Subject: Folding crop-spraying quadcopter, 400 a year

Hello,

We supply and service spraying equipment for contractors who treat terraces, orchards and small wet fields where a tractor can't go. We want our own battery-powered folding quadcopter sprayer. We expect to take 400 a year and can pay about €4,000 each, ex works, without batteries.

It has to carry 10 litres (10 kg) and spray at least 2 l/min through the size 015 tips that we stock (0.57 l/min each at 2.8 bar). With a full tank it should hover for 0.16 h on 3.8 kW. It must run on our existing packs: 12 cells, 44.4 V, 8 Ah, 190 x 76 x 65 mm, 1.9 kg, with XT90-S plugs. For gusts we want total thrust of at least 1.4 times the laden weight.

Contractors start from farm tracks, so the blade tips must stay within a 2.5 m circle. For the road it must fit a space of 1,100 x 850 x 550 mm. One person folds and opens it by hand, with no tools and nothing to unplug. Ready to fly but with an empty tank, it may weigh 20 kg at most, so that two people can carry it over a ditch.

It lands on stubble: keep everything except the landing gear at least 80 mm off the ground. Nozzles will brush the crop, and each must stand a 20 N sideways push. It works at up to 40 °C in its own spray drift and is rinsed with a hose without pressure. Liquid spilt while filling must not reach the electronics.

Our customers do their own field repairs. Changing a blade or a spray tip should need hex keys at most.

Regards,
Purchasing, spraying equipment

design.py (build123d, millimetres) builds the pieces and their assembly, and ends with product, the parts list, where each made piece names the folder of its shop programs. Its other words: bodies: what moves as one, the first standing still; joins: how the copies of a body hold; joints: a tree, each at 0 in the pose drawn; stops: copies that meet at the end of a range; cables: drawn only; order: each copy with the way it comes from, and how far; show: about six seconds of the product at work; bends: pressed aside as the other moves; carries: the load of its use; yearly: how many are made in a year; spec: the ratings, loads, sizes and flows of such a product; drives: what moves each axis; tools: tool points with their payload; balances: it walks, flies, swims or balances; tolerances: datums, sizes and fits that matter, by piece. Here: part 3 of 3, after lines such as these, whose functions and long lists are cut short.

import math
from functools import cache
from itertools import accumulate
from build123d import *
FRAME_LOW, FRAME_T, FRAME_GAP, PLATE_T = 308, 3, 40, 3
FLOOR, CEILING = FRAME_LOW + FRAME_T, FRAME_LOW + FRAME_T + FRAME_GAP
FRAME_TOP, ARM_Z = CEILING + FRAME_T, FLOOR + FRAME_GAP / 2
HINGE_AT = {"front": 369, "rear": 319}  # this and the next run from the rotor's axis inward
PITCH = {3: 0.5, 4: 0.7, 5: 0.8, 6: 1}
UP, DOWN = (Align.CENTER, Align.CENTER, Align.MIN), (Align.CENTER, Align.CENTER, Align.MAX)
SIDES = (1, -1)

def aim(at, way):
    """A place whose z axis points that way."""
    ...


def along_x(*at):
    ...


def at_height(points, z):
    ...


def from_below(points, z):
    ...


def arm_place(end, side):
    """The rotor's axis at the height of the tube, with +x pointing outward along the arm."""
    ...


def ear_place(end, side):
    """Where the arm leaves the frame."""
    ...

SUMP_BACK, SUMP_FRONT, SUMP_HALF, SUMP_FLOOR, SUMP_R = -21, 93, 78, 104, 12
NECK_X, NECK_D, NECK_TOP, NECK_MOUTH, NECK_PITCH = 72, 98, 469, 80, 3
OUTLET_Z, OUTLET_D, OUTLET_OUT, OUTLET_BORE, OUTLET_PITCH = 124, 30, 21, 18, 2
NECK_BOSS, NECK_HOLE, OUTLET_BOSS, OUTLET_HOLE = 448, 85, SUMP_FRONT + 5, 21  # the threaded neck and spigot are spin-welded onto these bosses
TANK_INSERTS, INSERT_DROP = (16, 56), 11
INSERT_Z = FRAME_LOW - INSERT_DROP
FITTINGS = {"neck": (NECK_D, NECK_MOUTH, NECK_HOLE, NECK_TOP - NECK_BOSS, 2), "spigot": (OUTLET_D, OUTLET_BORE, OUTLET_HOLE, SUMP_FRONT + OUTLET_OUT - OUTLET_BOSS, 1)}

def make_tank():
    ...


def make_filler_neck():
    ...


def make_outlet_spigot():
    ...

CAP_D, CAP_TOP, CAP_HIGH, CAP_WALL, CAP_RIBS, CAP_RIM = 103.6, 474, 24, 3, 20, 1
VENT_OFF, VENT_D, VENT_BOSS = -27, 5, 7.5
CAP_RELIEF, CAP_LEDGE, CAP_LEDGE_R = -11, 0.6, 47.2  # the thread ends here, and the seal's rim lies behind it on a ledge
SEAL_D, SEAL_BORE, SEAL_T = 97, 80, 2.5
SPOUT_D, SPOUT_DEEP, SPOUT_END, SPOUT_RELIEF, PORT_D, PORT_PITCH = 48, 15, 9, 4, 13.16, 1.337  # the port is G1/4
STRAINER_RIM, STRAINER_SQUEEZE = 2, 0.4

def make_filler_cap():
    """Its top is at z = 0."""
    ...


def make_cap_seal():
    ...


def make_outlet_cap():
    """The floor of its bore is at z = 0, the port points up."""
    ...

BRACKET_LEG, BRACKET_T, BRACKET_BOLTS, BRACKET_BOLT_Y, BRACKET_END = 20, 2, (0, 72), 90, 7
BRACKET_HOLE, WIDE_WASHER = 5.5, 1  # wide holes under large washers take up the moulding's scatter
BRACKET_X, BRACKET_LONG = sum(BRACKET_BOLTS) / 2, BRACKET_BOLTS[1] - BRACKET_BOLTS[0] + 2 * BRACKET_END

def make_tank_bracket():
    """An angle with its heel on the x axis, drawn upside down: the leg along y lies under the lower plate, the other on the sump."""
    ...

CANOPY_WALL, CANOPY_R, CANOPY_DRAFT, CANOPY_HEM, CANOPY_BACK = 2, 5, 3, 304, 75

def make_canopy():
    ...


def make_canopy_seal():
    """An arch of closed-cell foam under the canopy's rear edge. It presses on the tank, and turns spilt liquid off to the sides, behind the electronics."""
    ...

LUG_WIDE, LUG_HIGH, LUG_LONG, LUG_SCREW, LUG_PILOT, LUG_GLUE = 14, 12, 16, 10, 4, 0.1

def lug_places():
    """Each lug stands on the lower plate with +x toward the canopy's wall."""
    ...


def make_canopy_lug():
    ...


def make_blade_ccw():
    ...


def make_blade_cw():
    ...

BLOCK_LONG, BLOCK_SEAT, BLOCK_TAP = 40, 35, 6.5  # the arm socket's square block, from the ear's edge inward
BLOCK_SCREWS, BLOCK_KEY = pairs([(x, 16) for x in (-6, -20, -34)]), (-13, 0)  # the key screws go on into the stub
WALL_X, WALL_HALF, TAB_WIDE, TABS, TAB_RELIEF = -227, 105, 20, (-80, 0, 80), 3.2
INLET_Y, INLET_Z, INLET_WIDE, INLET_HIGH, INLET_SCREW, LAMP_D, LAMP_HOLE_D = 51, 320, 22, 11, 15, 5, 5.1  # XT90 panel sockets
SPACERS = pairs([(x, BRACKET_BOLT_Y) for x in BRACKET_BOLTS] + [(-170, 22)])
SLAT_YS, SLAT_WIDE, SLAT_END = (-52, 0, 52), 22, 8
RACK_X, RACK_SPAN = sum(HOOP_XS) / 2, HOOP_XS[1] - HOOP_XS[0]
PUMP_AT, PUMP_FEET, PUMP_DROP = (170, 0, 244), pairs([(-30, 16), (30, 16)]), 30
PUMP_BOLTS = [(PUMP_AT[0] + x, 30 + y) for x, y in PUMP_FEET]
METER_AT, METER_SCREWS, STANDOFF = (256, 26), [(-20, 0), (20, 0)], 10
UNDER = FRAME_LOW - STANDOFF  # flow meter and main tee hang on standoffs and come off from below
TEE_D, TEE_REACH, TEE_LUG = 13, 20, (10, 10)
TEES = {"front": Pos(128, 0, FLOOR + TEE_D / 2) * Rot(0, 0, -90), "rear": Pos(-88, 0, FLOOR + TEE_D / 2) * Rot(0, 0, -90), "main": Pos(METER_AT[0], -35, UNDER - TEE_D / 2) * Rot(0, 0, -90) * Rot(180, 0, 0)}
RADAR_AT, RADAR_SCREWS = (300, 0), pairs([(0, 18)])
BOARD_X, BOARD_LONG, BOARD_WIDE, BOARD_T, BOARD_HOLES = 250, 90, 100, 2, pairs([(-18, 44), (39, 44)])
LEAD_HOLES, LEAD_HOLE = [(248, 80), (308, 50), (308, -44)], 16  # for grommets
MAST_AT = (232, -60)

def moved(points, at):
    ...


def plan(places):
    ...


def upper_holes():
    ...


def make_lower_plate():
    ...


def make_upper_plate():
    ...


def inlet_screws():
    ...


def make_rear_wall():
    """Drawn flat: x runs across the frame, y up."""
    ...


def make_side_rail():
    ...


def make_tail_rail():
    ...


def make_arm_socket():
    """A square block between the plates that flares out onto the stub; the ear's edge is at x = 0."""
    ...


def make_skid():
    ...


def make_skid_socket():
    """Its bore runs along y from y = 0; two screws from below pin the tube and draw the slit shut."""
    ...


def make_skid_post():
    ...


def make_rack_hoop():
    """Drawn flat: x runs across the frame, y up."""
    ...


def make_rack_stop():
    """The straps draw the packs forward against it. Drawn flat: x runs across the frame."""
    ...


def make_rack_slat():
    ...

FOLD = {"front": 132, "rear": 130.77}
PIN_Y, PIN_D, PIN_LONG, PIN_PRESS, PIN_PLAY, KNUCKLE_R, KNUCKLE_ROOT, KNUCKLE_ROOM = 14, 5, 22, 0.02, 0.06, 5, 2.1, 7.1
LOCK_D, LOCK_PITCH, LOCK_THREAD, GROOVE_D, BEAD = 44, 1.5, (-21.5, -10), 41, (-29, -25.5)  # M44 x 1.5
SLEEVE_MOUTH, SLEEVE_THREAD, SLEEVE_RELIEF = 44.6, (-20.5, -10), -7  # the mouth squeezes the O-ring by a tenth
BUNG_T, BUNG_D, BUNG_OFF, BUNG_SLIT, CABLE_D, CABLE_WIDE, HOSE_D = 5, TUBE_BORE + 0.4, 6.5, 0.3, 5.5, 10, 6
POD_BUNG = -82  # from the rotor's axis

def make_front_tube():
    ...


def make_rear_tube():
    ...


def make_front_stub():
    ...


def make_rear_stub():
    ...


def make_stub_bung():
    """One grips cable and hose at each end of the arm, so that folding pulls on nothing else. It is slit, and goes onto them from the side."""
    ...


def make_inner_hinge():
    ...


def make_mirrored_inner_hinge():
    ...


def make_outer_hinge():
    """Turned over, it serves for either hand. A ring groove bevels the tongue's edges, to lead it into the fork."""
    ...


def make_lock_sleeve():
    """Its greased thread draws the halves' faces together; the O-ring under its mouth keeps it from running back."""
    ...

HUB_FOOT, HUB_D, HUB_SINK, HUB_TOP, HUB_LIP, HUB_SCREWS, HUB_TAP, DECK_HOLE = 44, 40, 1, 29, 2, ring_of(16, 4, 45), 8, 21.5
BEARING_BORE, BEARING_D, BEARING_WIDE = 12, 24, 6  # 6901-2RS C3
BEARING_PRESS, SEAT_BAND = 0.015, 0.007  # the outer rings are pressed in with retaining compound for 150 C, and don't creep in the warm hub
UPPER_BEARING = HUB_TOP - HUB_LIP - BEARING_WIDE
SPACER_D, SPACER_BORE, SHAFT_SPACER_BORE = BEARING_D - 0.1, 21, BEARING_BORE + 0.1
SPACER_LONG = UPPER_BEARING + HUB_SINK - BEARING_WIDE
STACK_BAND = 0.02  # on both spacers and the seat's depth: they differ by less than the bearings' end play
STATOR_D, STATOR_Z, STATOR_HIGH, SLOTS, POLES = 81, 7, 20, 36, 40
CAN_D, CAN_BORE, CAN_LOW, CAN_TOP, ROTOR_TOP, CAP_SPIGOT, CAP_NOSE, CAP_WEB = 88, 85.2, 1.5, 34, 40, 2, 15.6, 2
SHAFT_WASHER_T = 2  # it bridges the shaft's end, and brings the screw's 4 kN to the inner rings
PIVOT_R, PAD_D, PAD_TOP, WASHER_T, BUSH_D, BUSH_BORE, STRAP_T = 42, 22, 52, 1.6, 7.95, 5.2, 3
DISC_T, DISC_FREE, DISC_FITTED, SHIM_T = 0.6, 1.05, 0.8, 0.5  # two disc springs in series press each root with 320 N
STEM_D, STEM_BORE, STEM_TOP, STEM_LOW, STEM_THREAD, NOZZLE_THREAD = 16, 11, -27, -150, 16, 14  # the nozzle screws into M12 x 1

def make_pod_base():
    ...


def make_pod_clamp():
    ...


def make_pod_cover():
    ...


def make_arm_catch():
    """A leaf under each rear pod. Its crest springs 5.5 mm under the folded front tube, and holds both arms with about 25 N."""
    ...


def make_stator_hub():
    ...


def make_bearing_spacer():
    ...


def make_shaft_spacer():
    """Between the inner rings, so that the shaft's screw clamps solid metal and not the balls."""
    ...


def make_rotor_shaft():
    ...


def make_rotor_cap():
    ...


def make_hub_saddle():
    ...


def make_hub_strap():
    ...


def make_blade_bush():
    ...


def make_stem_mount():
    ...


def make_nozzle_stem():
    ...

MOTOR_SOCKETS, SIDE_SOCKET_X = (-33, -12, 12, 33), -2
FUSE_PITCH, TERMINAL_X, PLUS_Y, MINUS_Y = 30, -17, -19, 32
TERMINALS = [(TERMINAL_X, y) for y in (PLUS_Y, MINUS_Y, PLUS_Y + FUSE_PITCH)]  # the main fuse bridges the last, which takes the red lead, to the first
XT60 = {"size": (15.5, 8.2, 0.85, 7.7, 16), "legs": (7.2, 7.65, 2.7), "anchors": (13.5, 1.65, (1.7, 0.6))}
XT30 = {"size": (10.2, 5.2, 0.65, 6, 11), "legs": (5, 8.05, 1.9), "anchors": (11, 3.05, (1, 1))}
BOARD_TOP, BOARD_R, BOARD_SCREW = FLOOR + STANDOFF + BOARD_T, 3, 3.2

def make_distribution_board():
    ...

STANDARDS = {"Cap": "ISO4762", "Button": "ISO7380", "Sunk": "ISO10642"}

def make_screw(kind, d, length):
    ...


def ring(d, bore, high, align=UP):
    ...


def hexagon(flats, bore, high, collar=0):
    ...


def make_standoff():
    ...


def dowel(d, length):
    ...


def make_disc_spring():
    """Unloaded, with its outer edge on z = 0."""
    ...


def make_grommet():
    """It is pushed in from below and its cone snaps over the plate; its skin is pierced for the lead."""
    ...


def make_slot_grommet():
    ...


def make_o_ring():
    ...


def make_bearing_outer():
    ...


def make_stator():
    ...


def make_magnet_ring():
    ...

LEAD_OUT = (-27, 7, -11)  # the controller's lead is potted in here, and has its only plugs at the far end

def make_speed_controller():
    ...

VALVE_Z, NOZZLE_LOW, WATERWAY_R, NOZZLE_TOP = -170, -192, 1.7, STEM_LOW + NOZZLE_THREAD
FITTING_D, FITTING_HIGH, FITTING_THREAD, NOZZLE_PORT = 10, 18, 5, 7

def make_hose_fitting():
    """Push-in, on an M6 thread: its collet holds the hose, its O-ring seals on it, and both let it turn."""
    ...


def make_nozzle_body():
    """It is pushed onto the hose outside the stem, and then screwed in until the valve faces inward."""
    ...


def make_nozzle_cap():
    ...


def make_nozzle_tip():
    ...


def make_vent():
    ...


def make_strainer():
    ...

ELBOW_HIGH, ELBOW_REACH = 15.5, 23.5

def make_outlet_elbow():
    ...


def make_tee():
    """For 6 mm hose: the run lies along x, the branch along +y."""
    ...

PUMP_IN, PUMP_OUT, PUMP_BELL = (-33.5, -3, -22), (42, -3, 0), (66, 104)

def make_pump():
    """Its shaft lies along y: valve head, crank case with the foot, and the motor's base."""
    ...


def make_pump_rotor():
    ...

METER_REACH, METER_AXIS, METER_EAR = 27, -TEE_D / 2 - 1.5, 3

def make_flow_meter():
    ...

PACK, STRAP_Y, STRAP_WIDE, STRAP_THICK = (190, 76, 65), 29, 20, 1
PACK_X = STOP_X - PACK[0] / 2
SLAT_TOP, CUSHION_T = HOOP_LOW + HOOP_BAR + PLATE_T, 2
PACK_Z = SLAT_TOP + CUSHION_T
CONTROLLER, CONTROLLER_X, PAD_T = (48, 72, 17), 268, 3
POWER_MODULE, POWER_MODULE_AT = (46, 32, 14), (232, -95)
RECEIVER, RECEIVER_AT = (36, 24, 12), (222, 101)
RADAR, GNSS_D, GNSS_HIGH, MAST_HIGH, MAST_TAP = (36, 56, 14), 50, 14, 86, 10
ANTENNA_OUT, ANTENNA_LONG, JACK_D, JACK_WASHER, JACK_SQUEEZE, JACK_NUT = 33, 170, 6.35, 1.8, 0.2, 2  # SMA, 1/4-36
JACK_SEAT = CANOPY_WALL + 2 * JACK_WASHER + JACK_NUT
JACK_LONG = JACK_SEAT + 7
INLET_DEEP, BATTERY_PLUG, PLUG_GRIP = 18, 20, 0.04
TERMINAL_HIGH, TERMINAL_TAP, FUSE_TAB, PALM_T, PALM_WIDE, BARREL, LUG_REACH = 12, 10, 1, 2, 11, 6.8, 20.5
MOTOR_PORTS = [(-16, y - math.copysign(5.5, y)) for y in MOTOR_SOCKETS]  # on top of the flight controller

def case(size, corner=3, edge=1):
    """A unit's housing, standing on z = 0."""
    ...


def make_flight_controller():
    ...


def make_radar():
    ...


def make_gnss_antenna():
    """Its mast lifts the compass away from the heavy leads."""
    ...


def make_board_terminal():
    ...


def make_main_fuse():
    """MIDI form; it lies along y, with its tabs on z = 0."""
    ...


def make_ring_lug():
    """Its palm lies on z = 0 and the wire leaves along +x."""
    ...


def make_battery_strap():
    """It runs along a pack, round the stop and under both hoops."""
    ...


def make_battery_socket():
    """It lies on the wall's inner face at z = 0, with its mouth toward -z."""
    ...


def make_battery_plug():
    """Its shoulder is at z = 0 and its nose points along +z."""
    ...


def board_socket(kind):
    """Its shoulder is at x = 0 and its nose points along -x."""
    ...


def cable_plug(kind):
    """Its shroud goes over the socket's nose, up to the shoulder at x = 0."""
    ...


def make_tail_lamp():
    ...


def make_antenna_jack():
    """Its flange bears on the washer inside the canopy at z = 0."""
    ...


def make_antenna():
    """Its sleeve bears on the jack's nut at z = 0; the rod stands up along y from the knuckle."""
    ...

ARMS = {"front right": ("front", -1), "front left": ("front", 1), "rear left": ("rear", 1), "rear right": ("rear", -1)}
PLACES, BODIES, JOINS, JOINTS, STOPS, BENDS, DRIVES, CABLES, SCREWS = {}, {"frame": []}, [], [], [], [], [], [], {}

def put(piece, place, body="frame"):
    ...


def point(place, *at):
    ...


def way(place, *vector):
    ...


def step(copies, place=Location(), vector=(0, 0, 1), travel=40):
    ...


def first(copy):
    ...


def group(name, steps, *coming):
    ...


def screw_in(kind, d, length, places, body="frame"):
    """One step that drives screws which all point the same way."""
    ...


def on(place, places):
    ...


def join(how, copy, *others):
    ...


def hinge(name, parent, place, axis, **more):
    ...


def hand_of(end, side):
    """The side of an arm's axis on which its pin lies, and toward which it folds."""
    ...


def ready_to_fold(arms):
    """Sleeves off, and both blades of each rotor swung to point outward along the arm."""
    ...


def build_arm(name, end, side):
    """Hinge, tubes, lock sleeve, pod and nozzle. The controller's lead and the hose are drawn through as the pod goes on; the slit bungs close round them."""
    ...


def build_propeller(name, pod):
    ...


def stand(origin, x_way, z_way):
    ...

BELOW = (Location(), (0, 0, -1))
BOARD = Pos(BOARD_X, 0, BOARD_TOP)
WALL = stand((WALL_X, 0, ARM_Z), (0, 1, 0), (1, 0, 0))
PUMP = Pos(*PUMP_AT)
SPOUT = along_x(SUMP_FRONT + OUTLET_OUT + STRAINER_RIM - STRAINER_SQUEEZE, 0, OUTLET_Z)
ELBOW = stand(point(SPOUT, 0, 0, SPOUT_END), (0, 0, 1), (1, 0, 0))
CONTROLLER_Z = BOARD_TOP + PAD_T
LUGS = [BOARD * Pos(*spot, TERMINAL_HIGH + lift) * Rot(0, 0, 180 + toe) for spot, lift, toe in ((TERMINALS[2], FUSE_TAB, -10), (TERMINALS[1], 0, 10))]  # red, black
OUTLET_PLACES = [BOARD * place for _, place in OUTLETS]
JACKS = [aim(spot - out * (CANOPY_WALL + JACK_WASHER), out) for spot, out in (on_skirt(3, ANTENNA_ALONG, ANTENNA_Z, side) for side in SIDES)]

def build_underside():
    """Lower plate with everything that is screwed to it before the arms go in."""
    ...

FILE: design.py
def build_plumbing():
    lugs = {name: plan([place * Pos(*TEE_LUG)]) for name, place in TEES.items()}
    tees, ears = {name: put("Hose tee", place) for name, place in TEES.items()}, moved(METER_SCREWS, METER_AT)
    pump = [put("Pump", PUMP), put("Pump rotor", PUMP, "pump shaft")]
    hinge("pump shaft", "frame", PUMP, (0, 1, 0))
    DRIVES.append({"joint": "pump shaft", "by": pump, "rated": 0.15, "peak": 0.3, "speed": 3500 * 6})
    return [step([tees["front"], tees["rear"]], travel=5), screw_in("Button", 3, 22, at_height(lugs["front"] + lugs["rear"], FLOOR + TEE_D)),
            step([put("Lock nut M3", p) for p in from_below(lugs["front"] + lugs["rear"], FRAME_LOW)], *BELOW, 8),
            step([put("Standoff", p) for p in at_height(ears + lugs["main"], UNDER)], *BELOW, 5), screw_in("Button", 3, 8, at_height(ears + lugs["main"], FLOOR)),
            step([tees["main"], put("Flow meter", Pos(*METER_AT, UNDER)), put("Height radar", Pos(*RADAR_AT, FRAME_LOW) * Rot(180, 0, 0))], *BELOW, 5),
            screw_in("Button", 3, 16, from_below(lugs["main"], UNDER - TEE_D)), screw_in("Button", 3, 6, from_below(ears, UNDER - METER_EAR)),
            screw_in("Button", 3, 8, at_height(moved(RADAR_SCREWS, RADAR_AT), FLOOR)),
            step([put("Pump spacer", p) for p in at_height(PUMP_BOLTS, FRAME_LOW - PUMP_DROP)], *BELOW, 5), screw_in("Button", 4, 10, at_height(PUMP_BOLTS, FLOOR)),
            step(pump, *BELOW, 10), screw_in("Button", 4, 10, from_below(PUMP_BOLTS, FRAME_LOW - PUMP_DROP - 3))]


def build_electrics():
    holes, motors, sides = moved(BOARD_HOLES, (BOARD_X, 0)), OUTLET_PLACES[:4], OUTLET_PLACES[4:]
    board, pad = put("Distribution board", BOARD * Pos(0, 0, -BOARD_T)), put("Damping pad", Pos(CONTROLLER_X, 0, BOARD_TOP))
    sockets = [put("Motor socket", p) for p in motors] + [put("Small socket", p) for p in sides]
    plugs = [put("Motor plug", p) for p in motors] + [put("Small plug", p) for p in sides]
    controller = put("Flight controller", Pos(CONTROLLER_X, 0, CONTROLLER_Z))
    units = [put("Power module", Pos(*POWER_MODULE_AT, FLOOR)), put("Receiver", Pos(*RECEIVER_AT, FLOOR))]
    terminals = [put("Board terminal", BOARD * p) for p in at_height(TERMINALS, 0)]
    fuse = put("Main fuse", BOARD * Pos(TERMINAL_X, PLUS_Y + FUSE_PITCH / 2, TERMINAL_HIGH))
    lugs = [put("Ring lug", p) for p in LUGS]
    heads = [BOARD * Pos(*TERMINALS[0], TERMINAL_HIGH + FUSE_TAB)] + [p * Pos(0, 0, PALM_T) for p in LUGS]
    join("solder", board, *sockets, *terminals)
    join("glue", pad, board, controller)
    join("glue", "Lower plate-1", *units)
    for socket, plugged in zip(sockets, plugs):
        join("press", socket, plugged)
    wall, lamp = put("Rear wall", WALL), put("Tail lamp", WALL * Pos(0, 0, PLATE_T + 1) * Rot(180, 0, 0))
    inlets = [put("Battery socket", WALL * Pos(side * INLET_Y, INLET_Z - ARM_Z, PLATE_T)) for side in SIDES]
    join("glue", wall, lamp)
    rear = [first(wall), step([*inlets, lamp], WALL, (0, 0, 1), 10), screw_in("Button", 3, 8, on(WALL, from_below(inlet_screws(), 0)))]
    return [step([put("Standoff", p) for p in at_height(holes, FLOOR)], travel=5), screw_in("Button", 3, 8, from_below(holes, FRAME_LOW)),
            *group("board", [first(board), step(sockets + terminals, travel=5)]), screw_in("Button", 3, 6, at_height(holes, BOARD_TOP)), step(pad, travel=5), step(controller, travel=5),
            step(fuse, travel=10), step(lugs, travel=10), screw_in("Button", 6, 10, heads),
            *[step(copy, place, (-1, 0, 0), 9) for copy, place in zip(plugs, OUTLET_PLACES)], step(units, travel=5), *group("rear wall", rear, Location(), (0, 0, 1), 10)]


def build_tank():
    tank, top = put("Tank", Location()), Pos(NECK_X, 0, CAP_TOP)
    inserts = {side: [aim((x, side * SUMP_HALF, INSERT_Z), (0, side, 0)) for x in TANK_INSERTS] for side in SIDES}
    fitted = {side: [put("Tank insert", p) for p in inserts[side]] for side in SIDES}
    join("press", tank, *fitted[1], *fitted[-1])
    neck, spigot = put("Filler neck", Pos(NECK_X, 0, NECK_BOSS)), put("Outlet spigot", along_x(OUTLET_BOSS, 0, OUTLET_Z))
    join("weld", tank, neck, spigot)
    steps = [{"group": "tank", "steps": [first(tank), step(neck, travel=5), step(spigot, SPOUT, travel=5), *[step(fitted[side], Location(), (0, side, 0), 8) for side in SIDES]]},
             step("@tank", travel=FRAME_TOP - SUMP_FLOOR + 5)]
    brackets = [put("Tank bracket", Pos(BRACKET_X, side * SUMP_HALF, FRAME_LOW) * Rot(0, 0, 90 - 90 * side) * Rot(0, 180, 0)) for side in SIDES]
    steps.append(step(brackets, *BELOW, 10))
    for length, seats in ((12, from_below(SPACERS[:4], FRAME_LOW - BRACKET_T)), *[(8, [p * Pos(0, 0, BRACKET_T) for p in inserts[side]]) for side in SIDES]):
        steps += [step([put("Bracket washer", p) for p in seats], seats[0], travel=5), screw_in("Button", 4, length, [p * Pos(0, 0, WIDE_WASHER) for p in seats])]
    steps += [step(strainer := put("Strainer", along_x(SUMP_FRONT + OUTLET_OUT - STRAINER_SQUEEZE / 2, 0, OUTLET_Z)), SPOUT, (0, 0, 1), 48), step(put("Outlet cap", SPOUT), SPOUT, (0, 0, 1), 18),
              step(put("Outlet elbow", ELBOW), SPOUT, (0, 0, 1), 9)]
    join("press", spigot, strainer)
    cap, seal, vent = put("Filler cap", top, "filler cap"), put("Cap seal", top * Pos(0, 0, -CAP_WALL - SEAL_T), "filler cap"), put("Cap vent", top * Pos(VENT_OFF, 0, 0) * Rot(0, 0, -45), "filler cap")
    JOINTS.append({"name": "filler cap", "type": "screw", "on": "frame", "moves": "filler cap", "at": point(top), "axis": [0, 0, 1], "pitch": NECK_PITCH, "range": [0, 7 * 360], "comes_out": True})
    return steps + group("cap", [first(cap), step(seal, *BELOW, 24), step(vent, travel=8)], top, (0, 0, 1), 24)


def build_canopy():
    canopy, seal, lugs = put("Canopy", Location()), put("Canopy seal", Location()), lug_places()
    join("glue", canopy, seal)
    steps = [first(canopy), step(seal, *BELOW, 20)]
    for place in lugs:
        join("glue", canopy, lug := put("Canopy lug", place))
        join("press", lug, insert := put("Lug insert", place * Pos(-LUG_SCREW, 0, -LUG_HIGH / 2) * Rot(180, 0, 0)))
        steps += [step(lug, place, (-1, 0, 0), 10), step(insert, *BELOW, 7)]
    for jack in JACKS:
        out = Vector(way(jack, 0, 0, 1))
        antenna = stand(point(jack, 0, 0, JACK_SEAT), Vector(0, 0, 1).cross(out), out)
        inner, outer = (put("Antenna washer", jack * Pos(0, 0, z - JACK_SQUEEZE / 2)) for z in (0, JACK_WASHER + CANOPY_WALL))
        steps += group(f"jack {len(PLACES['Antenna washer']) // 2}", [first(put("Antenna jack", jack)), step(inner, jack, travel=12)], jack, (0, 0, -1), 12)
        steps += [step(copy, jack, travel=12) for copy in (outer, put("Antenna nut", jack * Pos(0, 0, JACK_SEAT - JACK_NUT)), put("Antenna", antenna))]
    return group("canopy", steps, Location(), (0, 0, 1), 150) + [screw_in("Button", 3, 10, from_below(plan(p * Pos(-LUG_SCREW, 0) for p in lugs), FRAME_LOW))]


def build_battery():
    packs = [put("Battery", Pos(PACK_X, side * (PACK[1] + 1) / 2, PACK_Z)) for side in SIDES]
    steps = [step(packs, Location(), (-1, 0, 0), PACK[0] + 10)]
    for side, pack in zip(SIDES, packs):
        join("tie", strap := put("Battery strap", Pos(0, side * STRAP_Y, 0)), pack, "Rack stop-1")
        steps.append({"put": [strap], "in_place": "tied"})
    plugs = [put("Battery plug", WALL * Pos(side * INLET_Y, INLET_Z - ARM_Z, 0)) for side in SIDES]
    for number, copy in enumerate(plugs, 1):
        join("press", copy, f"Battery socket-{number}")
    return steps + [step(plugs, WALL, (0, 0, -1), 10)]


def build():
    order, sockets = build_underside()
    order += build_plumbing()
    for socket, (name, arm) in zip(sockets, ARMS.items()):
        (steps, stub), ear = build_arm(name, *arm), ear_place(*arm)
        join("glue", socket, stub)
        join("press", socket, bung := put("Stub bung", ear * stand((-BLOCK_LONG, 0, 0), (0, 0, 1), (1, 0, 0))))
        order += [*steps, screw_in("Button", 3, 8, from_below(plan([ear * Pos(*BLOCK_KEY)]), FRAME_LOW)), step(bung, ear, (-1, 0, 0), 8)]
    order += build_electrics()
    top, puck = put("Upper plate", Pos(0, 0, CEILING)), put("Satellite antenna", Pos(*MAST_AT, FLOOR))
    order += [step(top, travel=10), screw_in("Sunk", 3, 8, at_height(upper_holes()[3], FRAME_TOP)), screw_in("Sunk", 4, 12, at_height(upper_holes()[4], FRAME_TOP)),
              step(puck, travel=5), screw_in("Button", 4, 10, from_below([MAST_AT], FRAME_LOW))]
    order += build_tank() + build_canopy() + build_battery()
    return order + [s for name, arm in ARMS.items() for s in build_propeller(name, arm_place(*arm))]


ORDER = build()


def copies(piece, shape):
    return [place * shape for place in PLACES[piece]]


def screws(name):
    return copies(name, make_screw(*SCREWS[name]))


# ---------------------------------------------------------------- cables and hoses

POLE_OFF = 5.5  # half the pitch of an XT90
PHASE_LEADS = [(-35, -12, -8), (-35, -9.2, -8), (-38.5, -10.6, -12)]
COIL_END, COIL_LONG, COIL_R, COIL_TURNS, COIL_RAMP, COIL_POINTS = POD_BUNG - 4, 208, 12.3, 1.75, 0.3, 22
MAIN_D, BUNDLE_Z, BUNDLE_OFF, BUNDLE_TURNS, BUNDLE_POINTS = 5, 343.7, 2.55, 2.25, 36
AWAY_FROM_PIN, FREE_SPAN = 4, 12  # cable and hose lie one over the other in the hinge, and folded they bend at R 23


def route(corners, radius):
    """Points and headings along straight runs that are joined by bends of this radius."""
    corners = [Vector(c) for c in corners]
    runs = [(b - a).normalized() for a, b in zip(corners, corners[1:])]
    points = [(corners[0], runs[0])]
    for corner, before, after in zip(corners[1:], runs, runs[1:]):
        reach = radius * math.tan(math.radians(before.get_angle(after)) / 2)
        points += [(corner - before * reach, before), (corner + after * reach, after)]
    points.append((corners[-1], runs[-1]))
    return [p for p, q in zip(points, points[1:]) if (p[0] - q[0]).length > 2] + points[-1:]


def through(body, corners, radius, place=Location()):
    return [[body, point(place, *p), way(place, *heading)] for p, heading in route(corners, radius)]


def lead(d, corners, finish="black rubber", radius=None):
    CABLES.append({"d": d, "finish": finish, "through": through("frame", corners, radius or 3.3 * d)})


def coil_point(t, start, side):
    """Open turns that swell out of the straight run from the hinge to the outer bung, and sink back into it. They give 51 mm; the fold takes 42 at most."""
    swell, turn = math.sin(math.pi / 2 * min(abs(t) / COIL_RAMP, abs(1 - t) / COIL_RAMP, 1)) ** 2, math.radians(90 + 360 * COIL_TURNS * (t - math.sin(2 * math.pi * t) / 6.5))
    radius, aside = (abs(start.Z), start.Y) if t < 0.5 else (BUNG_OFF, 0)
    return Vector(COIL_END - COIL_LONG * (1 - t), aside * (1 - swell), 0) + Vector(0, math.cos(turn), math.sin(turn)) * side * (radius + (COIL_R - radius) * swell)


def along(curve, count, body="frame", place=Location()):
    """Points and headings on a curve that runs from t = 0 to 1."""
    return [[body, point(place, *curve(t)), way(place, *(curve(min(t + 0.001, 1)) - curve(max(t - 0.001, 0))).normalized())] for t in (k / count for k in range(count + 1))]


def twist_point(t, path, pole, side):
    """One of the four battery leads; the red ones start on top, and end on the right."""
    turn, up, right = math.radians(360 * BUNDLE_TURNS * t), Vector(0, 0, 1), (path % t).cross(Vector(0, 0, 1)).normalized()
    return path @ t + (up * (pole * math.cos(turn) + side * math.sin(turn)) + right * (pole * math.sin(turn) - side * math.cos(turn))) * BUNDLE_OFF


def wire_arm(name, end, side):
    """The controller's flat cable and the nozzle's hose run together through tube and hinge."""
    pod, ear, arm, split, tee = arm_place(end, side), ear_place(end, side), f"{name} fold", -HINGE_AT[end], TEES[end].position
    mouth, level, y = BOARD_X - BOARD_LONG / 2 - XT60["size"][4], BOARD_TOP + XT60["size"][1] / 2, side * MOTOR_SOCKETS[3 if end == "front" else 2]
    if end == "front":
        power = [(mouth, y, level), (124, y, level + 4), point(ear, -75, 0, BUNG_OFF - 2)]
        water = [(tee.X, side * TEE_REACH, tee.Z), (tee.X, side * 36, tee.Z), point(ear, -69, 0, -BUNG_OFF)]
    else:
        power = [(mouth, y, level), (140, y, 329), (102, side * 32, 329), (102, side * 102, 329), (-35, side * 102, 331), point(ear, -91, 0, BUNG_OFF)]
        water = [(tee.X, side * TEE_REACH, tee.Z), (tee.X, side * 45, tee.Z), point(ear, -73, 0, -BUNG_OFF)]
    x, y, z = LEAD_OUT
    to_controller = [(POD_BUNG, BUNG_OFF, 0), (-66, BUNG_OFF, 0), (x - 14, y, z), LEAD_OUT]
    to_nozzle = [(POD_BUNG, -BUNG_OFF, 0), (-68, -BUNG_OFF, 0), (-42, -3.5, -10.5), (0, -2, -10.5), (0, 0, -34), (0, 0, NOZZLE_TOP + FITTING_HIGH)]
    for d, finish, lane, height, inner, outer in ((CABLE_D, "black rubber", 1, 3, power, to_controller), (HOSE_D, "clear", -1, -5, water, to_nozzle)):
        inside = through("frame", inner + [point(ear, -BLOCK_LONG - 8, 0, lane * BUNG_OFF), point(ear, -BLOCK_SEAT + 10, 0, lane * BUNG_OFF)], 19)
        middle = Vector(0, -hand_of(end, side) * AWAY_FROM_PIN, height)
        across = [[body, point(pod, split + reach, middle.Y, middle.Z), way(pod, 1, 0, 0)] for body, reach in (("frame", -FREE_SPAN), (arm, FREE_SPAN))]
        CABLES.append({"d": d, "finish": finish, "through": inside + across + along(lambda t: coil_point(t, middle, lane), COIL_POINTS, arm, pod) + through(arm, outer, 19, pod)})
    for start, y, z in PHASE_LEADS:
        CABLES.append({"d": 2.5, "finish": "black rubber", "through": through(arm, [(start, y, STATOR_Z - 3.5), (start, y, z), (x, y, z)], 7.8, pod)})

def wire_frame():
    pump_in, pump_out, meter_z = point(PUMP, *PUMP_IN), point(PUMP, *PUMP_OUT), UNDER + METER_AXIS
    tee_z, main_z, x, inlet = FLOOR + TEE_D / 2, UNDER - TEE_D / 2, METER_AT[0], METER_AT[1] + METER_REACH
    spout = point(ELBOW, ELBOW_REACH, 0, ELBOW_HIGH)
    lead(8, [spout, (*spout[:2], spout[2] + 15), (*pump_in[:2], pump_in[2] - 15), pump_in], "clear")
    lead(8, [pump_out, (x, *pump_out[1:]), (x, inlet + 27, pump_out[2] - 2), (x, inlet + 27, meter_z), (x, inlet, meter_z)], "clear", 24)
    lead(6, [(x, METER_AT[1] - METER_REACH, meter_z), point(TEES["main"], -TEE_REACH, 0, 0)], "clear")
    lead(6, [point(TEES["main"], 0, TEE_REACH, 0), point(TEES["main"], 0, 2 * TEE_REACH, 0), (198, -16, main_z), (180, -16, main_z), (157, 0, tee_z), point(TEES["front"], 0, TEE_REACH, 0)], "clear", 18.5)
    lead(6, [point(TEES["main"], TEE_REACH, 0, 0), (x, -76, main_z), (227, -76, main_z), (211, -52, main_z), (186, -52, main_z), (148, -52, 319), (128, -52, 314.5), (101, -58, 314.5), (98, -102, 319), (-48, -102, 322),
             (-48, 0, tee_z), point(TEES["rear"], 0, TEE_REACH, 0)], "clear", 18.5)
    back, inner, high = PACK_X - PACK[0] / 2, WALL_X + PLATE_T + INLET_DEEP, PACK_Z + PACK[2] - 14
    # Both packs' leads are twisted into one bundle that parts only at the lugs: 8 microtesla are left at the compass in hover, which the controller takes off by the reported current.
    bundle = FilletPolyline([(x, y, BUNDLE_Z) for x, y in ((-85, 45), (-60, 45), (-25, 102), (102, 102), (102, 50), (135, 21.5))] + [(185, 21.5, BUNDLE_Z - 5)], radius=25)
    for pole, colour, lug_place in zip(SIDES, ("red rubber", "black rubber"), LUGS):
        for side in SIDES:
            y, lane, level, lug = side * INLET_Y + pole * POLE_OFF, 45 + side * BUNDLE_OFF, BUNDLE_Z + pole * BUNDLE_OFF, lug_place * Pos(LUG_REACH, 0, BARREL / 2 - side * 1.2)
            lead(MAIN_D, [(back, y, high), (-270, y, high), (-270, y, INLET_Z), (WALL_X - BATTERY_PLUG, y, INLET_Z)], colour)
            across = [(-150 - 8 * pole, lane, level)] if side > 0 else [(-146 - 6 * pole, y, level), (-128, lane, level)]
            rear = through("frame", [(inner, y, INLET_Z), (-192, y, INLET_Z), *across, (-100, lane, level)], 17)
            twisted = along(lambda t: twist_point(t, bundle, pole, side), BUNDLE_POINTS)
            CABLES.append({"d": MAIN_D, "finish": colour, "through": rear + twisted + [["frame", point(lug), way(lug, -1, 0, 0)]]})
    edge, level, x = BOARD_WIDE / 2 + XT30["size"][4], BOARD_TOP + XT30["size"][1] / 2, BOARD_X + SIDE_SOCKET_X
    lead(4, [(x, edge, level), (*LEAD_HOLES[0], level), (*LEAD_HOLES[0], 280), (222, 44, PUMP_AT[2]), (PUMP_AT[0] + 24, 44, PUMP_AT[2])], radius=12.5)
    lead(4, [(x, -edge, level), (x, -edge - 4, level), (x, POWER_MODULE_AT[1] + POWER_MODULE[1] / 2, FLOOR + 10)])
    port, z, nose = CONTROLLER[1] / 2, CONTROLLER_Z + 11, CONTROLLER_X + CONTROLLER[0] / 2
    lead(3, [(POWER_MODULE_AT[0] + POWER_MODULE[0] / 2, -90, 319), (CONTROLLER_X, -90, 319), (CONTROLLER_X, -55, z), (CONTROLLER_X, -port, z)])
    lead(3, [(RECEIVER_AT[0] + RECEIVER[0] / 2, 94, 315), (CONTROLLER_X, 94, 315), (CONTROLLER_X, 58, z), (CONTROLLER_X, port, z)])
    puck = FLOOR + MAST_HIGH + 4
    lead(3, [(MAST_AT[0] + GNSS_D / 2, MAST_AT[1], puck), (CONTROLLER_X + 6, MAST_AT[1], puck), (CONTROLLER_X + 15, -56, z), (CONTROLLER_X + 15, -port, z)])
    # Behind each power plug the signal pair leaves the sleeve for a keyed port of the flight controller.
    lead(1.5, [(x + 3.5, edge, level), (x + 3.5, edge + 8, level), (CONTROLLER_X + 15, edge + 8, level), (CONTROLLER_X + 15, 48, z), (CONTROLLER_X + 15, port, z)], "grey rubber")
    mouth, level = BOARD_X - BOARD_LONG / 2 - XT60["size"][4], BOARD_TOP + XT60["size"][1] / 2
    for x, y in moved(MOTOR_PORTS, (CONTROLLER_X, 0)):
        lead(1.5, [(mouth, y, level), (mouth - 7, y, level), (mouth - 7, y, CEILING - 1.5), (x, y, CEILING - 1.5), (x, y, CONTROLLER_Z + CONTROLLER[2] - 1.5)], "grey rubber")
    lead(2, [(METER_AT[0] + 11, METER_AT[1] + 12, 286), (282, 50, 286), (*LEAD_HOLES[1], 286), (*LEAD_HOLES[1], z), (nose, 30, z)])
    lead(3, [(LEAD_HOLES[2][0], -RADAR[1] / 2, 297), (*LEAD_HOLES[2], 297), (*LEAD_HOLES[2], z), (nose, -28, z)])
    lead(2, [(WALL_X + PLATE_T + 5, 0, ARM_Z), (-120, 0, ARM_Z), (-60, 0, 345), (-20, -96, 349), (92, -95, 349), (95, -60, 349), (110, -46, 349), (CONTROLLER_X - 30, -46, 349), (CONTROLLER_X - 15, -53, 349), (CONTROLLER_X - 15, -45, z), (CONTROLLER_X - 15, -port, z)])
    aerial = [point(jack, 0, 0, -9) for jack in JACKS], [point(jack, 0, 0, -18) for jack in JACKS]
    # The antennas' leads lie in long bows, so that the canopy can be lifted and set aside.
    lead(1.5, [aerial[0][0], aerial[1][0], (284, 84, 345), (280, 50, 370), (215, 50, 400), (254, 96, 345), (254, 103, 319), (RECEIVER_AT[0] + RECEIVER[0] / 2, 103, 319)])
    lead(1.5, [aerial[0][1], aerial[1][1], (300, -52, 360), (215, 0, 410), (250, 108, 350), (250, 109, 319), (RECEIVER_AT[0] + RECEIVER[0] / 2, 109, 319)])


for arm_name, arm_at in ARMS.items():
    wire_arm(arm_name, *arm_at)
wire_frame()


if __name__ == "__main__":
    assembly = Compound(children=[
        *copies("Lower plate", make_lower_plate()),  # Lower plate
        *copies("Arm socket", make_arm_socket()),  # Arm socket
        *copies("Side rail", make_side_rail()),  # Side rail
        *copies("Tail rail", make_tail_rail()),  # Tail rail
        *copies("Frame spacer", ring(8, 4, FRAME_GAP)),  # Frame spacer
        *copies("Skid post", make_skid_post()),  # Skid post
        *copies("Grommet", make_grommet()),  # Grommet
        *copies("Slot grommet", make_slot_grommet()),  # Slot grommet
        *copies("Skid socket", make_skid_socket()),  # Skid socket
        *copies("Skid", make_skid()),  # Skid
        *copies("Rack hoop", make_rack_hoop()),  # Rack hoop
        *copies("Rack slat", make_rack_slat()),  # Rack slat
        *copies("Rack stop", make_rack_stop()),  # Rack stop
        *copies("Battery cushion", case((RACK_SPAN + 2 * SLAT_END - 2, SLAT_WIDE - 2, CUSHION_T), edge=0.2)),  # Battery cushion
        *copies("Hose tee", make_tee()),  # Hose tee
        *copies("Pump", make_pump()),  # Pump
        *copies("Pump rotor", make_pump_rotor()),  # Pump rotor
        *copies("Lock nut M3", hexagon(5.5, 3, 2.4, 1.6)),  # Lock nut M3
        *copies("Standoff", make_standoff()),  # Standoff
        *copies("Flow meter", make_flow_meter()),  # Flow meter
        *copies("Height radar", make_radar()),  # Height radar
        *copies("Pump spacer", ring(8, 4, PUMP_DROP)),  # Pump spacer
        *copies("Inner hinge", make_inner_hinge()),  # Inner hinge
        *copies("Mirrored inner hinge", make_mirrored_inner_hinge()),  # Mirrored inner hinge
        *copies("Outer hinge", make_outer_hinge()),  # Outer hinge
        *copies("Hinge pin", dowel(PIN_D, PIN_LONG)),  # Hinge pin
        *copies("Sleeve O-ring", make_o_ring()),  # Sleeve O-ring
        *copies("Front stub", make_front_stub()),  # Front stub
        *copies("Front tube", make_front_tube()),  # Front tube
        *copies("Lock sleeve", make_lock_sleeve()),  # Lock sleeve
        *copies("Pod clamp", make_pod_clamp()),  # Pod clamp
        *copies("Stub bung", make_stub_bung()),  # Stub bung
        *copies("Pod base", make_pod_base()),  # Pod base
        *copies("Stator hub", make_stator_hub()),  # Stator hub
        *copies("Stator", make_stator()),  # Stator
        *copies("Bearing outer ring", make_bearing_outer()),  # Bearing outer ring
        *copies("Bearing inner ring", ring(15.8, BEARING_BORE, BEARING_WIDE)),  # Bearing inner ring
        *copies("Bearing spacer", make_bearing_spacer()),  # Bearing spacer
        *copies("Shaft spacer", make_shaft_spacer()),  # Shaft spacer
        *copies("Rotor cap", make_rotor_cap()),  # Rotor cap
        *copies("Rotor shaft", make_rotor_shaft()),  # Rotor shaft
        *copies("Magnet ring", make_magnet_ring()),  # Magnet ring
        *copies("Pod cover", make_pod_cover()),  # Pod cover
        *copies("Speed controller", make_speed_controller()),  # Speed controller
        *copies("Shaft washer", ring(15, 5.3, SHAFT_WASHER_T)),  # Shaft washer
        *copies("Stem mount", make_stem_mount()),  # Stem mount
        *copies("Nozzle stem", make_nozzle_stem()),  # Nozzle stem
        *copies("Nozzle body", make_nozzle_body()),  # Nozzle body
        *copies("Nozzle tip", make_nozzle_tip()),  # Nozzle tip
        *copies("Nozzle cap", make_nozzle_cap()),  # Nozzle cap
        *copies("Hose fitting", make_hose_fitting()),  # Hose fitting
        *copies("Rear stub", make_rear_stub()),  # Rear stub
        *copies("Rear tube", make_rear_tube()),  # Rear tube
        *copies("Arm catch", make_arm_catch()),  # Arm catch
        *copies("Distribution board", make_distribution_board()),  # Distribution board
        *copies("Damping pad", case((CONTROLLER[0] - 4, CONTROLLER[1] - 4, PAD_T), edge=0.2)),  # Damping pad
        *copies("Motor socket", board_socket(XT60)),  # Motor socket
        *copies("Small socket", board_socket(XT30)),  # Small socket
        *copies("Motor plug", cable_plug(XT60)),  # Motor plug
        *copies("Small plug", cable_plug(XT30)),  # Small plug
        *copies("Flight controller", make_flight_controller()),  # Flight controller
        *copies("Power module", case(POWER_MODULE)),  # Power module
        *copies("Receiver", case(RECEIVER)),  # Receiver
        *copies("Board terminal", make_board_terminal()),  # Board terminal
        *copies("Main fuse", make_main_fuse()),  # Main fuse
        *copies("Ring lug", make_ring_lug()),  # Ring lug
        *copies("Rear wall", make_rear_wall()),  # Rear wall
        *copies("Tail lamp", make_tail_lamp()),  # Tail lamp
        *copies("Battery socket", make_battery_socket()),  # Battery socket
        *copies("Upper plate", make_upper_plate()),  # Upper plate
        *copies("Satellite antenna", make_gnss_antenna()),  # Satellite antenna
        *copies("Tank", make_tank()),  # Tank
        *copies("Tank insert", ring(5, 4, 6, DOWN)),  # Tank insert
        *copies("Filler neck", make_filler_neck()),  # Filler neck
        *copies("Outlet spigot", make_outlet_spigot()),  # Outlet spigot
        *copies("Tank bracket", make_tank_bracket()),  # Tank bracket
        *copies("Bracket washer", ring(12, 4.3, WIDE_WASHER)),  # Bracket washer
        *copies("Strainer", make_strainer()),  # Strainer
        *copies("Outlet cap", make_outlet_cap()),  # Outlet cap
        *copies("Outlet elbow", make_outlet_elbow()),  # Outlet elbow
        *copies("Filler cap", make_filler_cap()),  # Filler cap
        *copies("Cap seal", make_cap_seal()),  # Cap seal
        *copies("Cap vent", make_vent()),  # Cap vent
        *copies("Canopy", make_canopy()),  # Canopy
        *copies("Canopy seal", make_canopy_seal()),  # Canopy seal
        *copies("Canopy lug", make_canopy_lug()),  # Canopy lug
        *copies("Lug insert", ring(LUG_PILOT, 3, 5, DOWN)),  # Lug insert
        *copies("Antenna washer", ring(10, 6.4, JACK_WASHER + JACK_SQUEEZE)),  # Antenna washer
        *copies("Antenna jack", make_antenna_jack()),  # Antenna jack
        *copies("Antenna nut", hexagon(8, JACK_D, JACK_NUT)),  # Antenna nut
        *copies("Antenna", make_antenna()),  # Antenna
        *copies("Battery", case(PACK, 4, 2)),  # Battery
        *copies("Battery strap", make_battery_strap()),  # Battery strap
        *copies("Battery plug", make_battery_plug()),  # Battery plug
        *copies("Hub saddle", make_hub_saddle()),  # Hub saddle
        *copies("Blade bush", make_blade_bush()),  # Blade bush
        *copies("Spring shim", ring(14, 8, SHIM_T)),  # Spring shim
        *copies("Disc spring", make_disc_spring()),  # Disc spring
        *copies("Blade washer", ring(16, 8.4, WASHER_T)),  # Blade washer
        *copies("Blade CCW", make_blade_ccw()),  # Blade CCW
        *copies("Hub strap", make_hub_strap()),  # Hub strap
        *copies("Blade CW", make_blade_cw()),  # Blade CW
        *screws("Button screw M3x10"),  # Button screw M3x10
        *screws("Button screw M3x16"),  # Button screw M3x16
        *screws("Button screw M3x22"),  # Button screw M3x22
        *screws("Button screw M3x4"),  # Button screw M3x4
        *screws("Button screw M3x5"),  # Button screw M3x5
        *screws("Button screw M3x6"),  # Button screw M3x6
        *screws("Button screw M3x8"),  # Button screw M3x8
        *screws("Button screw M4x10"),  # Button screw M4x10
        *screws("Button screw M4x12"),  # Button screw M4x12
        *screws("Button screw M4x40"),  # Button screw M4x40
        *screws("Button screw M4x8"),  # Button screw M4x8
        *screws("Button screw M5x10"),  # Button screw M5x10
        *screws("Button screw M5x30"),  # Button screw M5x30
        *screws("Button screw M6x10"),  # Button screw M6x10
        *screws("Cap screw M3x10"),  # Cap screw M3x10
        *screws("Cap screw M3x12"),  # Cap screw M3x12
        *screws("Sunk screw M3x10"),  # Sunk screw M3x10
        *screws("Sunk screw M3x4"),  # Sunk screw M3x4
        *screws("Sunk screw M3x8"),  # Sunk screw M3x8
        *screws("Sunk screw M4x12"),  # Sunk screw M4x12
    ])


def made(name, material, finish, **more):
    return {name: {"folder": name.lower().replace(" ", "_"), "material": material, "finish": finish, **more}}


def bought(name, sold_as, material, finish, grams, **more):
    return {name: {"bought": sold_as, "material": material, "finish": finish, "grams": grams, **more}}


def thread(male, d, pitch, start, end):
    return {"male": male, "d": d, "pitch": pitch, "from": list(start), "to": list(end)}


def holes(d, points, z0, z1):
    return [thread(False, d, PITCH[d], (x, y, z0), (x, y, z1)) for x, y in points]


LAMINATE, ALLOY, HARD_ALLOY, PROFILE, STAINLESS = "phenolic laminate", "aluminium 6061-T6", "aluminium 7075-T6", "aluminium 6063-T6", "stainless steel 303"
SPRING_STRIP = "stainless spring steel 301"
BLACK, WEAVE, BLUE, YELLOW, MILKY = "black anodised", "#2b2d33 plastic", "#1b9af0 plastic", "#f2b431 plastic", "#e9ecf5 plastic"
MOTOR_SET, NOZZLE, PUMP_UNIT = "frameless brushless outrunner motor 81 x 20, 100 KV, 44.4 V, 80 A peak", "spray nozzle with anti-drip valve, cap and 015 cone tip", "diaphragm pump with brushless motor 44.4 V 60 W, 5 L/min, 5 bar"
PIECES = [
    *[made(name, LAMINATE, WEAVE) for name in ("Rear wall", "Rack slat")],
    *[made(name, ALLOY, BLACK) for name in ("Lower plate", "Upper plate", "Arm socket", "Front tube", "Rear tube", "Front stub", "Rear stub", "Rack stop")],
    *[made(name, PROFILE, BLACK) for name in ("Side rail", "Tail rail", "Tank bracket")],
    *[made(name, ALLOY, BLACK) for name in ("Skid", "Skid post", "Rack hoop", "Pod base", "Pod clamp", "Pod cover", "Rotor cap", "Hub saddle", "Stem mount", "Nozzle stem")],
    *[made(name, HARD_ALLOY, BLACK) for name in ("Skid socket", "Outer hinge", "Hub strap")],
    *[made(name, HARD_ALLOY, BLACK, threads=[thread(True, LOCK_D, LOCK_PITCH, (LOCK_THREAD[1], 0, 0), (LOCK_THREAD[0], 0, 0))]) for name in ("Inner hinge", "Mirrored inner hinge")],
    made("Arm catch", SPRING_STRIP, "blackened steel", flexible=True), made("Canopy seal", "foam", "black rubber"),
    made("Lock sleeve", HARD_ALLOY, BLACK, threads=[thread(False, LOCK_D, LOCK_PITCH, (SLEEVE_THREAD[0], 0, 0), (SLEEVE_THREAD[1], 0, 0))]),
    *[made(name, ALLOY, "plain aluminium") for name in ("Stator hub", "Bearing spacer", "Shaft spacer")],
    *[made(name, STAINLESS, "stainless steel") for name in ("Rotor shaft", "Blade bush")],
    *[made(name, "PA6-GF30", "#30343d plastic") for name in ("Blade CCW", "Blade CW")],
    made("Tank", "HDPE", MILKY),
    made("Filler neck", "HDPE", MILKY, threads=[thread(True, NECK_D, NECK_PITCH, (0, 0, FITTINGS["neck"][3]), (0, 0, 0))]),
    made("Outlet spigot", "HDPE", MILKY, threads=[thread(True, OUTLET_D, OUTLET_PITCH, (0, 0, FITTINGS["spigot"][3]), (0, 0, 0))]),
    made("Filler cap", "PP", BLUE, threads=[thread(False, NECK_D, NECK_PITCH, (0, 0, 2 - CAP_HIGH), (0, 0, CAP_RELIEF))]),
    *[made(name, "rubber EPDM", "black rubber") for name in ("Cap seal", "Stub bung")],
    made("Outlet cap", "acetal (POM)", "black plastic", threads=[thread(False, OUTLET_D, OUTLET_PITCH, (0, 0, -SPOUT_DEEP), (0, 0, -SPOUT_RELIEF))]),
    made("Canopy", "ASA", BLUE), made("Canopy lug", "ASA", "black plastic"), made("Distribution board", "FR4", "black plastic"),
    *[{name: {"bought": f"{STANDARDS[kind]} M{d}x{length} with locking patch", "finish": "blackened steel" if length == 30 else "stainless steel"}} for name, (kind, d, length) in SCREWS.items()],
    {"Lock nut M3": {"bought": "ISO10511 M3"}, "Tank insert": {"bought": "INSERT M4x6"}, "Lug insert": {"bought": "INSERT M3x5"},
     "Hinge pin": {"bought": f"ISO2338 {PIN_D}x{PIN_LONG}", "finish": "stainless steel"},
     "Sleeve O-ring": {"bought": "ORING 41x2", "material": "rubber NBR"}, "Bearing outer ring": {"bought": "BEARING 6901"}, "Bearing inner ring": {"bought": "BEARING 6901"}, "Tail lamp": {"bought": "LED 5", "finish": "dark grey plastic"}},
    bought("Shaft washer", "thick washer DIN 7349 M5, 5.3 x 15 x 2, 200 HV, stainless", "stainless steel", "stainless steel", 2.4),
    bought("Bracket washer", "large or penny washer ISO7093 M4, 12 x 1, stainless", "stainless steel", "stainless steel", 0.8),
    bought("Blade washer", "ptfe washer M8, 8.4 x 16 x 1.6", "ptfe", "dark grey plastic", 0.5),
    bought("Disc spring", "disc spring DIN 2093 B, 16 x 8.2 x 0.6, 410 N, stainless", SPRING_STRIP, "stainless steel", 0.7, flexible=True),
    bought("Spring shim", "shim ring 8 x 14 x 0.5, stainless, DIN 988", "stainless steel", "stainless steel", 0.4),
    bought("Frame spacer", "aluminium round spacer M4 x 40, threaded, outside 8", "aluminium", BLACK, 4.3, threads=holes(4, [(0, 0)], 0, FRAME_GAP)),
    bought("Pump spacer", "aluminium round spacer M4 x 30, threaded, outside 8", "aluminium", BLACK, 3.2, threads=holes(4, [(0, 0)], 0, PUMP_DROP)),
    bought("Standoff", "hexagon standoff M3 x 10, female-female, 5.5 across flats, brass", "brass", "brass", 1.76, threads=[*holes(3, [(0, 0)], 0, STANDOFF / 2), *holes(3, [(0, 0)], STANDOFF, STANDOFF / 2)]),
    bought("Stator", MOTOR_SET, "electrical steel", "copper", 430), bought("Magnet ring", MOTOR_SET, "steel", "black paint", 148),
    bought("Speed controller", "potted brushless speed controller 12S 80 A, with CAN current report, lead and position lamps", "epoxy", "black plastic", 85),
    bought("Nozzle body", NOZZLE, "acetal", "black plastic", 26, threads=[thread(True, STEM_BORE + 1, 1, (0, 0, NOZZLE_TOP), (0, 0, STEM_LOW)), *holes(6, [(0, 0)], NOZZLE_TOP, NOZZLE_TOP - NOZZLE_PORT)]),
    bought("Hose fitting", "push-in straight fitting M6, 6 mm tube, 10 bar, with FKM seals", "stainless steel 316", "stainless steel", 5, threads=[thread(True, 6, PITCH[6], (0, 0, 0), (0, 0, -FITTING_THREAD))]),
    bought("Nozzle cap", NOZZLE, "acetal", "#19b394 plastic", 7), bought("Nozzle tip", NOZZLE, "acetal", "#19b394 plastic", 1.5),
    bought("Cap vent", "tank breather valve M5 with wing head", "PP", "white plastic", 2.5, threads=[thread(True, VENT_D, PITCH[VENT_D], (0, 0, 0), (0, 0, -VENT_BOSS))]),
    bought("Strainer", "outlet strainer 50 mesh with EPDM gasket rim", "rubber EPDM", "black rubber", 4),
    bought("Outlet elbow", "push-in elbow G1/4, 8 mm tube, 10 bar", "acetal", "black plastic", 12, threads=[thread(True, PORT_D, PORT_PITCH, (0, 0, 0), (0, 0, -7))]),
    bought("Hose tee", "push-in tee, 6 mm tube, 10 bar", "acetal", "black plastic", 8),
    bought("Pump", PUMP_UNIT, "PA6-GF30", "black plastic", 290), bought("Pump rotor", PUMP_UNIT, "steel", "black paint", 98),
    bought("Flow meter", "turbine flow meter 0.2 to 6 L/min, 5 V pulse output", "acetal", "white plastic", 30),
    bought("Height radar", "24 GHz terrain radar 5 V 1.5 W, CAN", "PC", "dark grey plastic", 50, threads=holes(3, RADAR_SCREWS, 0, 7)),
    bought("Flight controller", "crop-spraying flight controller 5 V 4 W", "aluminium", "dark grey paint", 87),
    bought("Damping pad", "double-sided damping foam pad 3 mm", "foam", "grey rubber", 2),
    bought("Power module", "power module 12S to 5 V 5 A, fused, with voltage sensing", "aluminium", "dark grey paint", 41),
    bought("Receiver", "2.4 GHz control and telemetry receiver 5 V 1 W", "ABS", "black plastic", 16),
    bought("Satellite antenna", "GNSS antenna with compass on a mast, 5 V 0.5 W", "ABS", "black plastic", 48, threads=holes(4, [(0, 0)], 0, MAST_TAP)),
    bought("Antenna", "2.4 GHz hinged rod antenna, SMA", "ABS", "#25272e plastic", 16, threads=[thread(False, JACK_D, 0.706, (0, 0, 0), (0, 0, 8))]),
    bought("Antenna nut", "SMA nut 1/4-36, 8 across flats", "brass", "gold", 0.4, threads=[thread(False, JACK_D, 0.706, (0, 0, 0), (0, 0, JACK_NUT))]),
    bought("Antenna washer", "rubber sealing washer 6.4 x 10 x 2", "rubber EPDM", "black rubber", 0.1),
    bought("Grommet", "push-in membrane grommet for a 16 mm hole in a 3 mm panel", "rubber EPDM", "black rubber", 1.5, flexible=True),
    bought("Slot grommet", "oval grommet for a 36 x 14 slot in a 3 mm panel", "rubber EPDM", "black rubber", 1.2, flexible=True),
    bought("Battery cushion", "self-adhesive rubber strip 20 x 2", "rubber EPDM", "black rubber", 8),
    bought("Antenna jack", "SMA bulkhead jack with pigtail", "brass", "gold", 4, threads=[thread(True, JACK_D, 0.706, (0, 0, JACK_LONG), (0, 0, 0))]),
    bought("Motor socket", "XT60PW-F board socket 60 A", "PA6", YELLOW, 5), bought("Motor plug", "XT60 cable plug 60 A", "PA6", YELLOW, 5),
    bought("Board terminal", "solder-in screw terminal M6, 16 pins, 180 A", "brass", "tin", 14, threads=holes(6, [(0, 0)], TERMINAL_HIGH, TERMINAL_HIGH - TERMINAL_TAP)),
    bought("Main fuse", "bolt-down fuse MIDI 150 A 58 V, M6", "copper", "black plastic", 9), bought("Ring lug", "ring terminal for 2 x 6 mm2, M6, with heat-shrink sleeve", "copper, tinned", "tin", 3.6),
    bought("Small socket", "XT30PW-F board socket 15 A", "PA6", YELLOW, 2), bought("Small plug", "XT30 cable plug 15 A", "PA6", YELLOW, 2),
    bought("Battery socket", "XT90 panel socket 90 A", "PA6", YELLOW, 11, threads=holes(3, [(side * INLET_SCREW, 0) for side in SIDES], 0, 5)),
    bought("Battery plug", "XT90-S anti-spark cable plug 90 A", "PA6", YELLOW, 10),
    bought("Battery", "lithium polymer pack 12S 44.4 V 8 Ah 25 C, with protection board and thermistor", "PVC", "#3a3c42 plastic", 1900),
    bought("Battery strap", "hook-and-loop battery strap 20 mm", "fabric", "black fabric", 11, flexible=True),
]


def each_arm(joint, value):
    return {f"{arm} {joint}": value for arm in ARMS}


def folds(end, share):
    return {f"{arm} fold": share * FOLD[end] for arm in ARMS if ARMS[arm][0] == end}


def spray_line(arm):
    """From the pump to this arm's nozzle."""
    return {"of": "water", "bar": 2.8, "in": point(PUMP * Pos(*PUMP_OUT), -18, 0, 0), "out": point(arm_place(*ARMS[arm]), 0, 0, NOZZLE_LOW - 12)}


def spacer_tolerance(d, bore):
    r = (d + bore) / 4
    return {"general": "ISO 2768-mK", "datums": [[0, r, 0]], "features": [{"at": [0, r, SPACER_LONG], "place": STACK_BAND}]}


def hub_tolerance():
    seat, lip = [0, 0, UPPER_BEARING], [0, (BEARING_D + DECK_HOLE) / 4, HUB_TOP - HUB_LIP]
    return {"general": "ISO 2768-mK", "datums": [[0, HUB_D / 2, -HUB_SINK], [0, HUB_FOOT / 2, 0]], "features": [{"at": seat, "size": [-SEAT_BAND, SEAT_BAND]}, {"at": lip, "place": STACK_BAND}]}


product = {
    "name": "Folding four-rotor crop sprayer, 10 litres",
    "yearly": 400,
    "pieces": {name: entry for piece in PIECES for name, entry in piece.items()},
    "bodies": BODIES,
    "joins": JOINS,
    "joints": JOINTS,
    "stops": STOPS,
    "bends": BENDS,
    "drives": DRIVES,
    "tools": [{"on": "Tank-1", "at": [5, 0, 330], "payload_kg": 10}],  # the middle of the liquid
    "carries": [{"on": ["Tank-1"], "newtons": 100}],
    "balances": True,
    "tolerances": {"Stator hub": hub_tolerance(), "Bearing spacer": spacer_tolerance(SPACER_D, SPACER_BORE), "Shaft spacer": spacer_tolerance(CAP_NOSE, SHAFT_SPACER_BORE)},
    # 44.4 V: two 12S packs in parallel through the XT90 sockets (the anti-spark plugs are the hard disconnect), 6 mm2 silicone leads from each, and the 150 A fuse to the board.
    #   86 A in hover, 43 A through each plug; either plug alone brings the aircraft down under power.
    #   The speed controllers report their current, and the flight controller caps the sum at 180 A for seconds: the plugs' 90 A each, and 1.2 times the fuse.
    #   Each rotor: XT60, flat cable with 2 x 12 AWG and the CAN pair, potted into the 80 A controller in the pod, three phase leads; 21 A in hover, 53 A for seconds.
    #   Pump: 5 A fuse, XT30, its own controller, 1.5 A. Power module: 5 A fuse, XT30, 0.5 A.
    # 5 V, 5 A from the power module to the flight controller, which feeds receiver, satellite antenna, radar, flow meter and tail lamp.
    #   The five drives' signal pairs plug straight into it. A radio disarm command stops all drives.
    # Liquid: strainer, 8 mm hose, pump, flow meter, main tee, front and rear tee, 6 mm hose inside each arm and stem, push-in fitting, nozzle; 4 x 0.57 L/min at 2.8 bar.
    "cables": CABLES,
    "order": ORDER,
    "show": [{"move": {**each_arm("rotor", 1080), "pump shaft": 1440}, "seconds": 2.4, "steady": True}, {"move": ready_to_fold(ARMS), "seconds": 0.7},
             {"move": folds("front", 1), "seconds": 0.8}, {"move": folds("rear", 1), "seconds": 0.8}, {"move": folds("rear", 0), "seconds": 0.5}, {"move": folds("front", 0), "seconds": 0.5},
             {"move": dict.fromkeys(ready_to_fold(ARMS), 0), "seconds": 0.6}],
    "spec": {"size": [None, None, 490], "grams": 16000, "volts": 44.4, "watts": 3800, "run_hours": 0.16,
             "flows": [spray_line(arm) for arm in ARMS],
             "loads": [{"on": f"Pod base-{k}", "newtons": 150, "way": [0, 0, 1]} for k in (1, 3)]  # a rotor's full thrust
             + [{"in": copy, "bar": 0.04} for copy in ("Tank-1", "Filler cap-1")]},  # the tank is vented and bears only the liquid's head
}
